# Screw-cap culture tube, 12 mL

## Who needs it
Microbiology and cell-culture labs grow, store and post liquid samples in one container. They want a sterile, single-use tube that stands on the bench without a rack.

## Use
- Holds 12 mL, with at least 2 mL of air when closed, because samples are frozen.
- Level can be read from 1 to 12 mL in half-millilitre steps, within 5%, with the cap on.
- Pipettes up to 8 mm across reach the bottom, where the last drops gather.
- Capped, full or empty, it stands on a surface tilted 5 degrees.
- Gloved users open it in under two turns. Closing needs at most 0.6 N m, opening at most 0.5 N m.
- There is a place to write on it.

## Must fit
- 16 x 100 mm tube format: barrel up to 16 mm across, length 100 ± 1.5 mm without cap.
- Customers' racks: holes of 16.3 to 17.5 mm, 24 mm apart, all of them filled.

## Environment
- No leak at 95 kPa inside pressure at room temperature, for air transport.
- Storage at -20 °C; autoclave at 121 °C with the cap loosened.
- Outside wiped with 70% ethanol or dilute bleach.
- Supplied sterile in sealed bags; all contact surfaces fit for culture.

## Business
- 5 million a year.
- Factory cost under 0.30 dollars, packed.
- At most 7 g of material, since all of it becomes lab waste.

## Our shop
We are a general labware maker with a clean room, extrusion, blow and injection moulding, thermoforming, welding, printing and automatic assembly. Outside firms supply tooling, glass, rubber parts, films, machined parts and sterilising.

---

## What the sample asks of the tube

Three demands set the size. The rack fixes the outside at 16 mm, the format fixes the length, and freezing fixes the free space. Twelve millilitres of water grow by about 9%, or 1.1 mL, as they freeze, so the air above must take that up.

The main load is 95 kPa from inside. On a seal about 14.5 mm across it lifts the cap with 0.095 × π/4 × 14.5² = 16 N. The other load is the user's closing torque, for which I take 0.5 N m.

## One plastic for ice and autoclave

Polystyrene is clearer but softens near 100 °C, so the autoclave rules it out. Polycarbonate survives, but it costs more and is a third heavier. I choose medical polypropylene (PP) for both pieces, in radiation-stable grades, clarified for the tube. It takes 121 °C, ethanol and bleach, and the packed bags can be irradiated. The price is a slight haze, and brittleness in the cold.

## Standing up without losing the last drops

A round-bottomed tube drains well but cannot stand. A separate foot would cure that, at the cost of a third piece and another assembly step. A flat floor stands but spreads the last drops out.

So the barrel wall runs on below the floor as an open skirt, and the floor is a shallow cone, sloping 30 degrees to a round tip. The floor is 1.1 mm thick. Its underside clears the bench by 2.1 mm, which leaves room for a gate mark.

The skirt's flat edge reaches 7.45 mm from the axis. The worst case is an empty, capped tube, with its centre of mass about 64 mm up: atan(7.45/64) is about 6.6 degrees.

## Wall thickness against free space

The wall is 0.8 mm. Pressure barely loads it: at a scale groove, where 0.72 mm is left, the hoop stress is 0.095 × 7.2/0.72 = 0.95 MPa.

A 1.2 mm wall would feel stiffer, but the outside is fixed, so it would grow inwards. It would take about 1.5 mL from the bore, leaving some 1 mL of air, and the ice would fill that. It would also add about 1.5 g.

With 0.8 mm the tube holds 15.1 mL to the brim. Closed over 12 mL, it keeps about 2.6 mL of air.

## A seal that bites only at the end

A liner or O-ring seals well, but it adds a piece, a second contact material and cost. A flat rim alone depends on thread preload, which PP loses with time. A plug in a straight bore seals at once, but this one sits 5 mm deep and would drag through the whole 5 mm of cap travel. It would also hold pressure until the thread let go.

I therefore put a thin, open lip on the cap and a 7 degree conical seat in the neck. The mouth is 15 mm across and the lip 14.79 mm, so it enters freely. The seat narrows to 14.54 mm. After the lip's edge is rounded, the squeeze is about 0.23 mm on the diameter. The lip first touches 0.12/tan 7° = just under 1 mm before the end, which is the last quarter turn. Pressure inside pushes the lip outwards, against its seat.

On opening, the lip lets go after a quarter turn while the thread still holds the cap for a full turn more, so pressure vents safely. Half a turn loosens the cap for the autoclave.

With an error of 0.1 mm on each diameter, the squeeze runs from 0.03 to 0.43 mm. The loosest pair only just touches, so these two diameters need the closest control.

## Five millimetres in one and a quarter turns

The cap must rise 5 mm to disengage. A single 2 mm thread would take two and a half turns, which is too many. Two starts at 2 mm pitch advance 4 mm a turn and need 1.25. They also catch on opposite sides, so the cap starts level.

The helix angle is atan(4/(π × 17.1)) = 4.3 degrees, well under PP's friction angle of about 14 degrees, so the cap does not unscrew itself. The thread is rounded, 17.8 mm nominal and 0.7 mm deep, with 0.55 mm of overlap.

Travel ends when the neck's rim meets the roof of the cap's ring channel. I estimate about 60 N there at 0.5 N m, still to be tested. After standing, at 0.6 of that load, 36 N is left. That exceeds the 16 N from pressure, and the rim acts as a second seal.

## A cap between fingers and rack neighbours

At 0.5 N m on a 10.2 mm radius, the fingers must pass on 49 N. On smooth wet plastic that takes a hard pinch, so 90 fine ribs cover the side.

A wider cap would help, but the rack limits it. Slim barrels can each shift 1.1 mm in a 17.5 mm hole. At 24 mm spacing, 20.5 mm caps keep 24 - 20.5 - 2.2 = 1.3 mm between them; 22 mm caps would touch.

The cap is 16 mm high. Its lower edge sits 86.5 mm above the bench, and the 12 mL line lies at 82.4 mm, so the whole scale stays in view.

## Lines that come out of the mould

Each tick's height is worked out from the inside volume: the cone first, then the tapered bore. There are 12 long and 11 short ticks, and a millilitre takes 6.2 to 6.7 mm.

The mould cavity forms the ticks as grooves 0.08 mm deep, so their heights cost no extra operation. Once the core is out, the barrel shrinks about 1.6% of its 7.65 mm radius, or 0.12 mm. That frees it from the ridges, and the cavity needs no seam along the barrel. Numerals and a writing patch are to be white screen print; their artwork is not in the model yet.

## Moulding five million pairs

Blow moulding would leave the bore and seat to the air, and extruded tube would need a welded floor. Injection moulding shapes the seat and the measured volume on a steel core, and 5 million a year carries multi-cavity tools.

**Tube.** The gate is under the floor's tip, so one ring of melt runs up the core without a weld line. The barrel tapers from 16 to 15.3 mm for release. Two side splits form only the neck, which keeps the seam off rim and seat.

**Cap.** A threaded sleeve unscrews from between plug and wall. The channel above the thread is therefore no wider than the thread's crests. Twenty-four notches inside the lower edge stop the cap turning with the sleeve. The gate sits in the top recess, which also cores the plug.

## From mould to sealed bag

No parts are bought in; only pellets, colour, ink and bags. Tubes and caps cool to size and their gates are trimmed. The tubes are surface-treated and printed. A torque-limited chuck screws each cap on, samples are leak-tested, and the bagged tubes are irradiated.

## Check against the brief

**Met.**
- Format: 101 mm long, which leaves 0.5 mm for moulding error. The barrel reaches the full 16 mm at the neck, so its tolerance must run downwards only.
- Racks, tubes upright: 0.3 mm of play in a 16.3 mm hole, and 1.3 mm between caps at worst.
- Air over 12 mL: about 2.6 mL, where 2 mL is asked.
- Pipette access: the bore is over 13 mm wide down to the cone, for pipettes of up to 8 mm, and a pipette's tapered end reaches the tip.
- Standing: about 6.6 degrees at worst, against a tilt of 5.
- Turns: 1.25, so under two.
- Mass: 5.3 g of the 7 g allowed.

**To be tested or completed.**
- Writing: the barrel is plain opposite the scale, which leaves room for the printed patch, still to be drawn.
- Racks, tubes leaning: caps may touch. The lean has to be worked out from the plate heights of the customers' racks before the cap's width is fixed.
- Scale: how well clear grooves 0.08 mm deep can be read, and accuracy, by weighing water; 0.1 mm on the bore shifts a reading by about 1.5%.
- Torque: designed to close at 0.5 N m. I estimate 0.41 N m to open at once and 0.25 after standing.
- Leakage at 95 kPa. The wall is lightly stressed, but the lip takes a set and its load relaxes. Lip and seat therefore need tolerances tighter than 0.1 mm, worked out with that set before release.
- Storage at -20 °C, where PP is brittle if dropped, and the autoclave cycle.
- Wipe resistance of the print, sterility and fitness for culture.

**Not costed.** Whether the packed tube stays under 0.30 dollars is not shown, and must be worked out before tools are ordered. Two pieces, one plastic, no liner and moulded ticks serve the aim. Trimming gates works against it; hot-tip tools would remove that step.

One trade-off remains. In racks with holes 19.5 mm apart, the cap allows only every other hole to be used.

design.py (build123d, millimetres) builds the pieces and their assembly, and ends with product, the parts list, where each made piece names the folder of its shop programs. Its other words: bodies: what moves as one, the first standing still; joints: a tree, each at 0 in the pose drawn; holds_by: the pair that keeps a setting, or hand, or load; stops: copies that meet at the end of a range; order: each copy with the way it comes from, and how far; show: about six seconds of the product at work; comes_out: pulls right out; tube: a soft hose that may be pinched shut; yearly: how many are made in a year; spec: the ratings, loads, sizes and flows of such a product.

FILE: design.py
import math

from build123d import *


def tan(degrees):
    return math.tan(math.radians(degrees))


TUBE_L = 101  # nominally 100
TUBE_D = 16
BASE_D = 15.3
WALL = 0.8
SKIRT_H = 5
SKIRT_EDGE = 0.7
FLOOR = 1.1
FLOOR_SLOPE = 30
TIP_R = 7
CORNER_R = 0.4
EDGE_R = 0.2
DRAFT = 0.5
NECK_L = 13
RIM_R = 0.1
NECK_Z = TUBE_L - NECK_L
TAPER = (TUBE_D - BASE_D) / 2 / NECK_Z
FLOOR_Z = SKIRT_H + FLOOR / math.cos(math.radians(FLOOR_SLOPE))

FULL_ML = 12
TICK_R = 0.2
TICK_DEPTH = 0.08  # less than the barrel shrinks, so that it leaves a plain cavity
LONG_ARC = 66
SHORT_ARC = 40
SCALE_TURN = -8

THREAD_D = 17.8
THREAD_DEPTH = 0.7
THREAD_PLAY = 0.3  # on the diameter, half off the neck and half on the cap; both are drawn plain at THREAD_D
PITCH = 2
STARTS = 2
TURNS = 1.25
THREAD_SETBACK = 3
ROOT_D = THREAD_D - THREAD_PLAY / 2 - 2 * THREAD_DEPTH
LEAD = STARTS * PITCH
THREAD_TOP = TUBE_L - THREAD_SETBACK
ENGAGED_Z = THREAD_TOP - TURNS * LEAD
THREAD_END = ENGAGED_Z - PITCH  # a spare pitch, so that the rim seats before the thread runs out

# Seal: the plug's open lip passes the mouth freely; its edge is squeezed in a conical seat, and pressure presses it tighter
MOUTH_D = 15
SEAT_DROP = 5  # from the rim to the seat's foot, where the lip's edge lies when shut
SEAT_ANGLE = 7
SQUEEZE = 0.25  # on the diameter
LIP_WALL = 0.5
NOSE_L = 0.5
NOSE_ANGLE = 25
SEAT_D = TUBE_D - 2 * WALL + 2 * (NECK_L - SEAT_DROP) * tan(DRAFT)
SEAT_L = (MOUTH_D - SEAT_D) / 2 / tan(SEAT_ANGLE)
LIP_D = SEAT_D + SQUEEZE

# Cap: a ribbed wall over a plain band; the recess in its top is the hollow of the sealing plug
CAP_D = 20.5
CAP_H = 16
BAND_H = 1.8
GRIP_D = 20
TOP_R = 0.5
RIBS = 90
RIB_R = 0.3
RIB_H = 0.2
RECESS_D = 13
RECESS_H = 3
PLUG_FLOOR = 1
ROOF = 1.5  # the rim lands under it
CHANNEL_D = ROOT_D + THREAD_PLAY  # no wider than the thread's crests, so that the core unscrews
GUIDE_D = 18.2  # plain mouth that centres the cap on the neck
STOP_Z = CAP_H - ROOF
RECESS_Z = CAP_H - RECESS_H
PLUG_Z = RECESS_Z - PLUG_FLOOR
LIP_Z = STOP_Z - SEAT_DROP
CAP_Z = TUBE_L - STOP_Z
CAP_THREAD_Z = ENGAGED_Z - CAP_Z
CAP_THREAD_TOP = THREAD_TOP + PITCH / 2 - CAP_Z
GUIDE_H = CAP_THREAD_Z - THREAD_DEPTH

# Notches inside the band's lower edge, by which the mould holds the cap while its core unscrews
NOTCHES = 24
NOTCH_W = 1
NOTCH_H = 0.7
NOTCH_D = 19.6


def barrel_r(z):
    return BASE_D / 2 + TAPER * z


def bore_r(z):
    return barrel_r(z) - WALL


def level(ml):
    """Height of that much liquid: it fills the floor's cone, then the tapered bore."""
    r = bore_r(FLOOR_Z)
    above_cone = 1000 * ml - math.pi * r**3 * tan(FLOOR_SLOPE) / 3
    return FLOOR_Z + ((r**3 + 3 * TAPER * above_cone / math.pi) ** (1 / 3) - r) / TAPER


def corners(sketch, *points):
    """The sketch's corners at these (radius, height) points."""
    return [sketch.vertices().sort_by_distance((*point, 0))[0] for point in points]


def tip_z(z, tip_r):
    """Height of the round tip of a floor face whose cone meets the wall at height z."""
    return z - bore_r(z) * tan(FLOOR_SLOPE) + tip_r / math.cos(math.radians(FLOOR_SLOPE)) - tip_r


def floor_line(z, tip_r):
    """One face of the floor: a round tip on the axis, and a cone out to the wall at height z."""
    tip = CenterArc((0, tip_z(z, tip_r) + tip_r), tip_r, -90, FLOOR_SLOPE)
    Line(tip @ 1, (bore_r(z), z))
    return tip @ 0


def make_tube():
    foot, under, sump = (BASE_D / 2 - SKIRT_EDGE, 0), (bore_r(SKIRT_H), SKIRT_H), (bore_r(FLOOR_Z), FLOOR_Z)
    roots = [(ROOT_D / 2, THREAD_END - THREAD_DEPTH), (ROOT_D / 2, THREAD_TOP + THREAD_DEPTH)]
    rim = [(ROOT_D / 2, TUBE_L), (MOUTH_D / 2 + (SEAT_DROP - SEAT_L) * tan(DRAFT), TUBE_L)]
    seat = [(MOUTH_D / 2, TUBE_L - SEAT_DROP + SEAT_L), (SEAT_D / 2, TUBE_L - SEAT_DROP)]
    with BuildPart() as tube:
        # Skirt, barrel, threaded neck, mouth, seat and floor
        with BuildSketch(Plane.YZ) as section:
            with BuildLine():
                Line(floor_line(SKIRT_H, TIP_R), floor_line(FLOOR_Z, TIP_R - FLOOR))
                Polyline(under, foot, (BASE_D / 2, 0), (TUBE_D / 2, NECK_Z),
                         roots[0], (THREAD_D / 2, THREAD_END), (THREAD_D / 2, THREAD_TOP), roots[1],
                         *rim, *seat, (bore_r(NECK_Z), NECK_Z), sump)
            make_face()
            fillet(corners(section, under, sump, *roots), CORNER_R)
            fillet(corners(section, foot, (BASE_D / 2, 0)), EDGE_R)
            fillet(corners(section, *rim), RIM_R)
        revolve(axis=Axis.Z)

        # Ticks, from 1 mL up, centred on +X
        for first, arc in ((1, LONG_ARC), (1.5, SHORT_ARC)):
            heights = [level(first + k) for k in range(int(FULL_ML - first) + 1)]
            with BuildSketch(Plane.XZ.rotated((0, 0, -arc / 2))):
                with Locations([(barrel_r(z) + TICK_R - TICK_DEPTH, z) for z in heights]):
                    Circle(TICK_R)
            revolve(axis=Axis.Z, revolution_arc=arc, mode=Mode.SUBTRACT)
    return tube.part


def make_rib():
    """A round rib with a domed top, which stands on the band and leans with the cap's wall."""
    root = Plane((GRIP_D / 2 + RIB_H - RIB_R, 0, BAND_H)).rotated((0, -DRAFT, 0))
    length = CAP_H - BAND_H - TOP_R
    with BuildPart() as rib:
        with BuildSketch(root.offset(-RIB_R)):
            Circle(RIB_R)
        extrude(amount=length)
        with Locations(root.offset(length - RIB_R)):
            Sphere(RIB_R, rotation=(0, 0, 180))
    return rib.part


def make_cap():
    shoulder, brim = (GRIP_D / 2 - (CAP_H - BAND_H) * tan(DRAFT), CAP_H), (RECESS_D / 2, CAP_H)
    well = (RECESS_D / 2 - RECESS_H * tan(DRAFT), RECESS_Z)
    lip_root = (LIP_D / 2 - LIP_WALL - (PLUG_Z - LIP_Z + NOSE_L) * tan(DRAFT), PLUG_Z)
    nose = [(LIP_D / 2 - LIP_WALL, LIP_Z - NOSE_L), (LIP_D / 2 - NOSE_L * tan(NOSE_ANGLE), LIP_Z - NOSE_L)]
    edge = (LIP_D / 2, LIP_Z)
    stop = [(LIP_D / 2 + SEAT_DROP * tan(DRAFT), STOP_Z), (CHANNEL_D / 2, STOP_Z)]
    runout = [(CHANNEL_D / 2, CAP_THREAD_TOP + THREAD_DEPTH), (THREAD_D / 2, CAP_THREAD_TOP)]
    guide = [(GUIDE_D / 2, GUIDE_H), (GUIDE_D / 2 + GUIDE_H * tan(DRAFT), 0)]
    rib = make_rib()
    with BuildPart() as cap:
        # Band, wall, top and recess; plug and lip; stop, thread and guide
        with BuildSketch(Plane.XZ) as section:
            Polygon((CAP_D / 2, 0), (CAP_D / 2 - BAND_H * tan(DRAFT), BAND_H), (GRIP_D / 2, BAND_H), shoulder, brim, well, (0, RECESS_Z),
                    (0, PLUG_Z), lip_root, *nose, edge,
                    *stop, *runout, (THREAD_D / 2, CAP_THREAD_Z), *guide, align=None)
            fillet(corners(section, shoulder, brim), TOP_R)
            fillet(corners(section, well, lip_root, edge, *runout), CORNER_R)
            fillet(corners(section, *stop), RIM_R)
        revolve(axis=Axis.Z)

        # Grip ribs
        with PolarLocations(0, RIBS):
            add(rib)

        # Notches
        with BuildSketch(), PolarLocations(NOTCH_D / 2, NOTCHES):
            RectangleRounded(NOTCH_W, NOTCH_W, EDGE_R, align=(Align.MAX, Align.CENTER))
        extrude(amount=NOTCH_H, mode=Mode.SUBTRACT)
    return cap.part


if __name__ == "__main__":
    assembly = Compound(children=[
        Location((0, 0, 0), (0, 0, SCALE_TURN)) * make_tube(),  # Tube-1
        Location((0, 0, CAP_Z)) * make_cap(),  # Cap-1
    ])

THREAD = {"d": THREAD_D, "pitch": PITCH, "starts": STARTS}  # a rounded closure thread, THREAD_DEPTH deep and not metric
TUBE_THREAD = {**THREAD, "male": True, "from": [0, 0, THREAD_TOP], "to": [0, 0, THREAD_END]}
CAP_THREAD = {**THREAD, "male": False, "from": [0, 0, CAP_THREAD_Z], "to": [0, 0, CAP_THREAD_TOP]}
OPEN = 360 * TURNS  # the thread lets go
VENT = round(360 * SQUEEZE / 2 / tan(SEAT_ANGLE) / LEAD)  # the lip leaves its seat
CLEAR = CAP_H - TURNS * LEAD  # straight up from there, until the cap is off the neck
LIFT = 60
CAP_GRIP = {"grip": "Cap-1", "at": [GRIP_D / 2 + RIB_H, 0, CAP_Z + CAP_H / 2], "source": "worked"}
TUBE_GRIP = {"grip": "Tube-1", "at": [-barrel_r(0.75 * TUBE_L), 0, 0.75 * TUBE_L], "source": "worked"}
TWIST = {**CAP_GRIP, "joint": "cap", "hold": "Tube-1", "by": [["Cap-1", "Tube-1"]]}
STRAIGHT = {**CAP_GRIP, "mate": "tube neck", "hold": "Tube-1"}

product = {
    "name": "Screw-cap culture tube, 12 mL, self-standing",
    "yearly": 5000000,
    "pieces": {
        "Tube": {"folder": "tube", "material": "PP medical", "finish": "clear", "threads": [TUBE_THREAD]},
        "Cap": {"folder": "cap", "material": "PP medical", "finish": "#018aec plastic", "threads": [CAP_THREAD]},
    },
    "bodies": {"tube": ["Tube-1"], "cap": ["Cap-1"]},
    # The plug's lip is squeezed in its seat and seals before the rim lands under the roof
    "joints": [{"name": "cap", "type": "screw", "on": "tube", "moves": "cap", "at": [0, 0, TUBE_L], "axis": [0, 0, 1],
                "pitch": LEAD, "range": [0, OPEN], "comes_out": True, "holds_by": ["Cap-1", "Tube-1"]}],
    "stops": [{"joint": "cap", "at": 0, "between": ["Cap-1", "Tube-1"]}],
    "order": [{"put": ["Tube-1"]}, {"put": ["Cap-1"], "from": [0, 0, 1], "travel": CAP_H}],
    "show": [{"move": {"cap": OPEN}, "seconds": 3}, {"move": {"cap": 0}, "seconds": 3}],
    "spec": {
        "size": [CAP_D, CAP_D, CAP_Z + CAP_H], "grams": 5.3,
        "mates": [["Tube-1", "16x100"]],
        "wetted": ["Tube-1", "Cap-1"], "meets": ["water", "ethanol", "bleach", "autoclave"], "range_c": [-20, 121], "bar": 0.95,
        "loads": [{"in": "Tube-1", "bar": 0.95}, {"joint": "cap", "newton_metres": 0.5}],
        "acts": [
            {"act": "tube from hole", **CAP_GRIP, "mate": "16x100 hole", "from": 0, "to": LIFT, "curve": [[0, 0.05], [LIFT, 0.05]]},
            {"act": "screw cap open", **TWIST, "from": 0, "to": OPEN, "curve": [[0, 250], [10, 100], [VENT, 2], [OPEN, 2]],
             "source": "worked, for a tube that has stood shut: lip and rim have relaxed to 0.6 of their load"},
            {"act": "take cap off", **STRAIGHT, "from": 0, "to": CLEAR, "curve": [[0, 0.014], [CLEAR, 0.014]]},
            {"act": "set cap on", **STRAIGHT, "from": CLEAR, "to": 0, "curve": [[CLEAR, -0.014], [0, -0.014]]},
            {"act": "screw cap close", **TWIST, "from": OPEN, "to": 0, "curve": [[OPEN, 2], [VENT, 2], [10, 175], [0, 500]],
             "source": "lip drag worked; closing torque from a like tube of another make"},
            {"act": "lift", **TUBE_GRIP, "mate": "bench", "from": 0, "to": LIFT, "curve": [[0, 0.05], [LIFT, 0.05]]},
        ],
    },
}
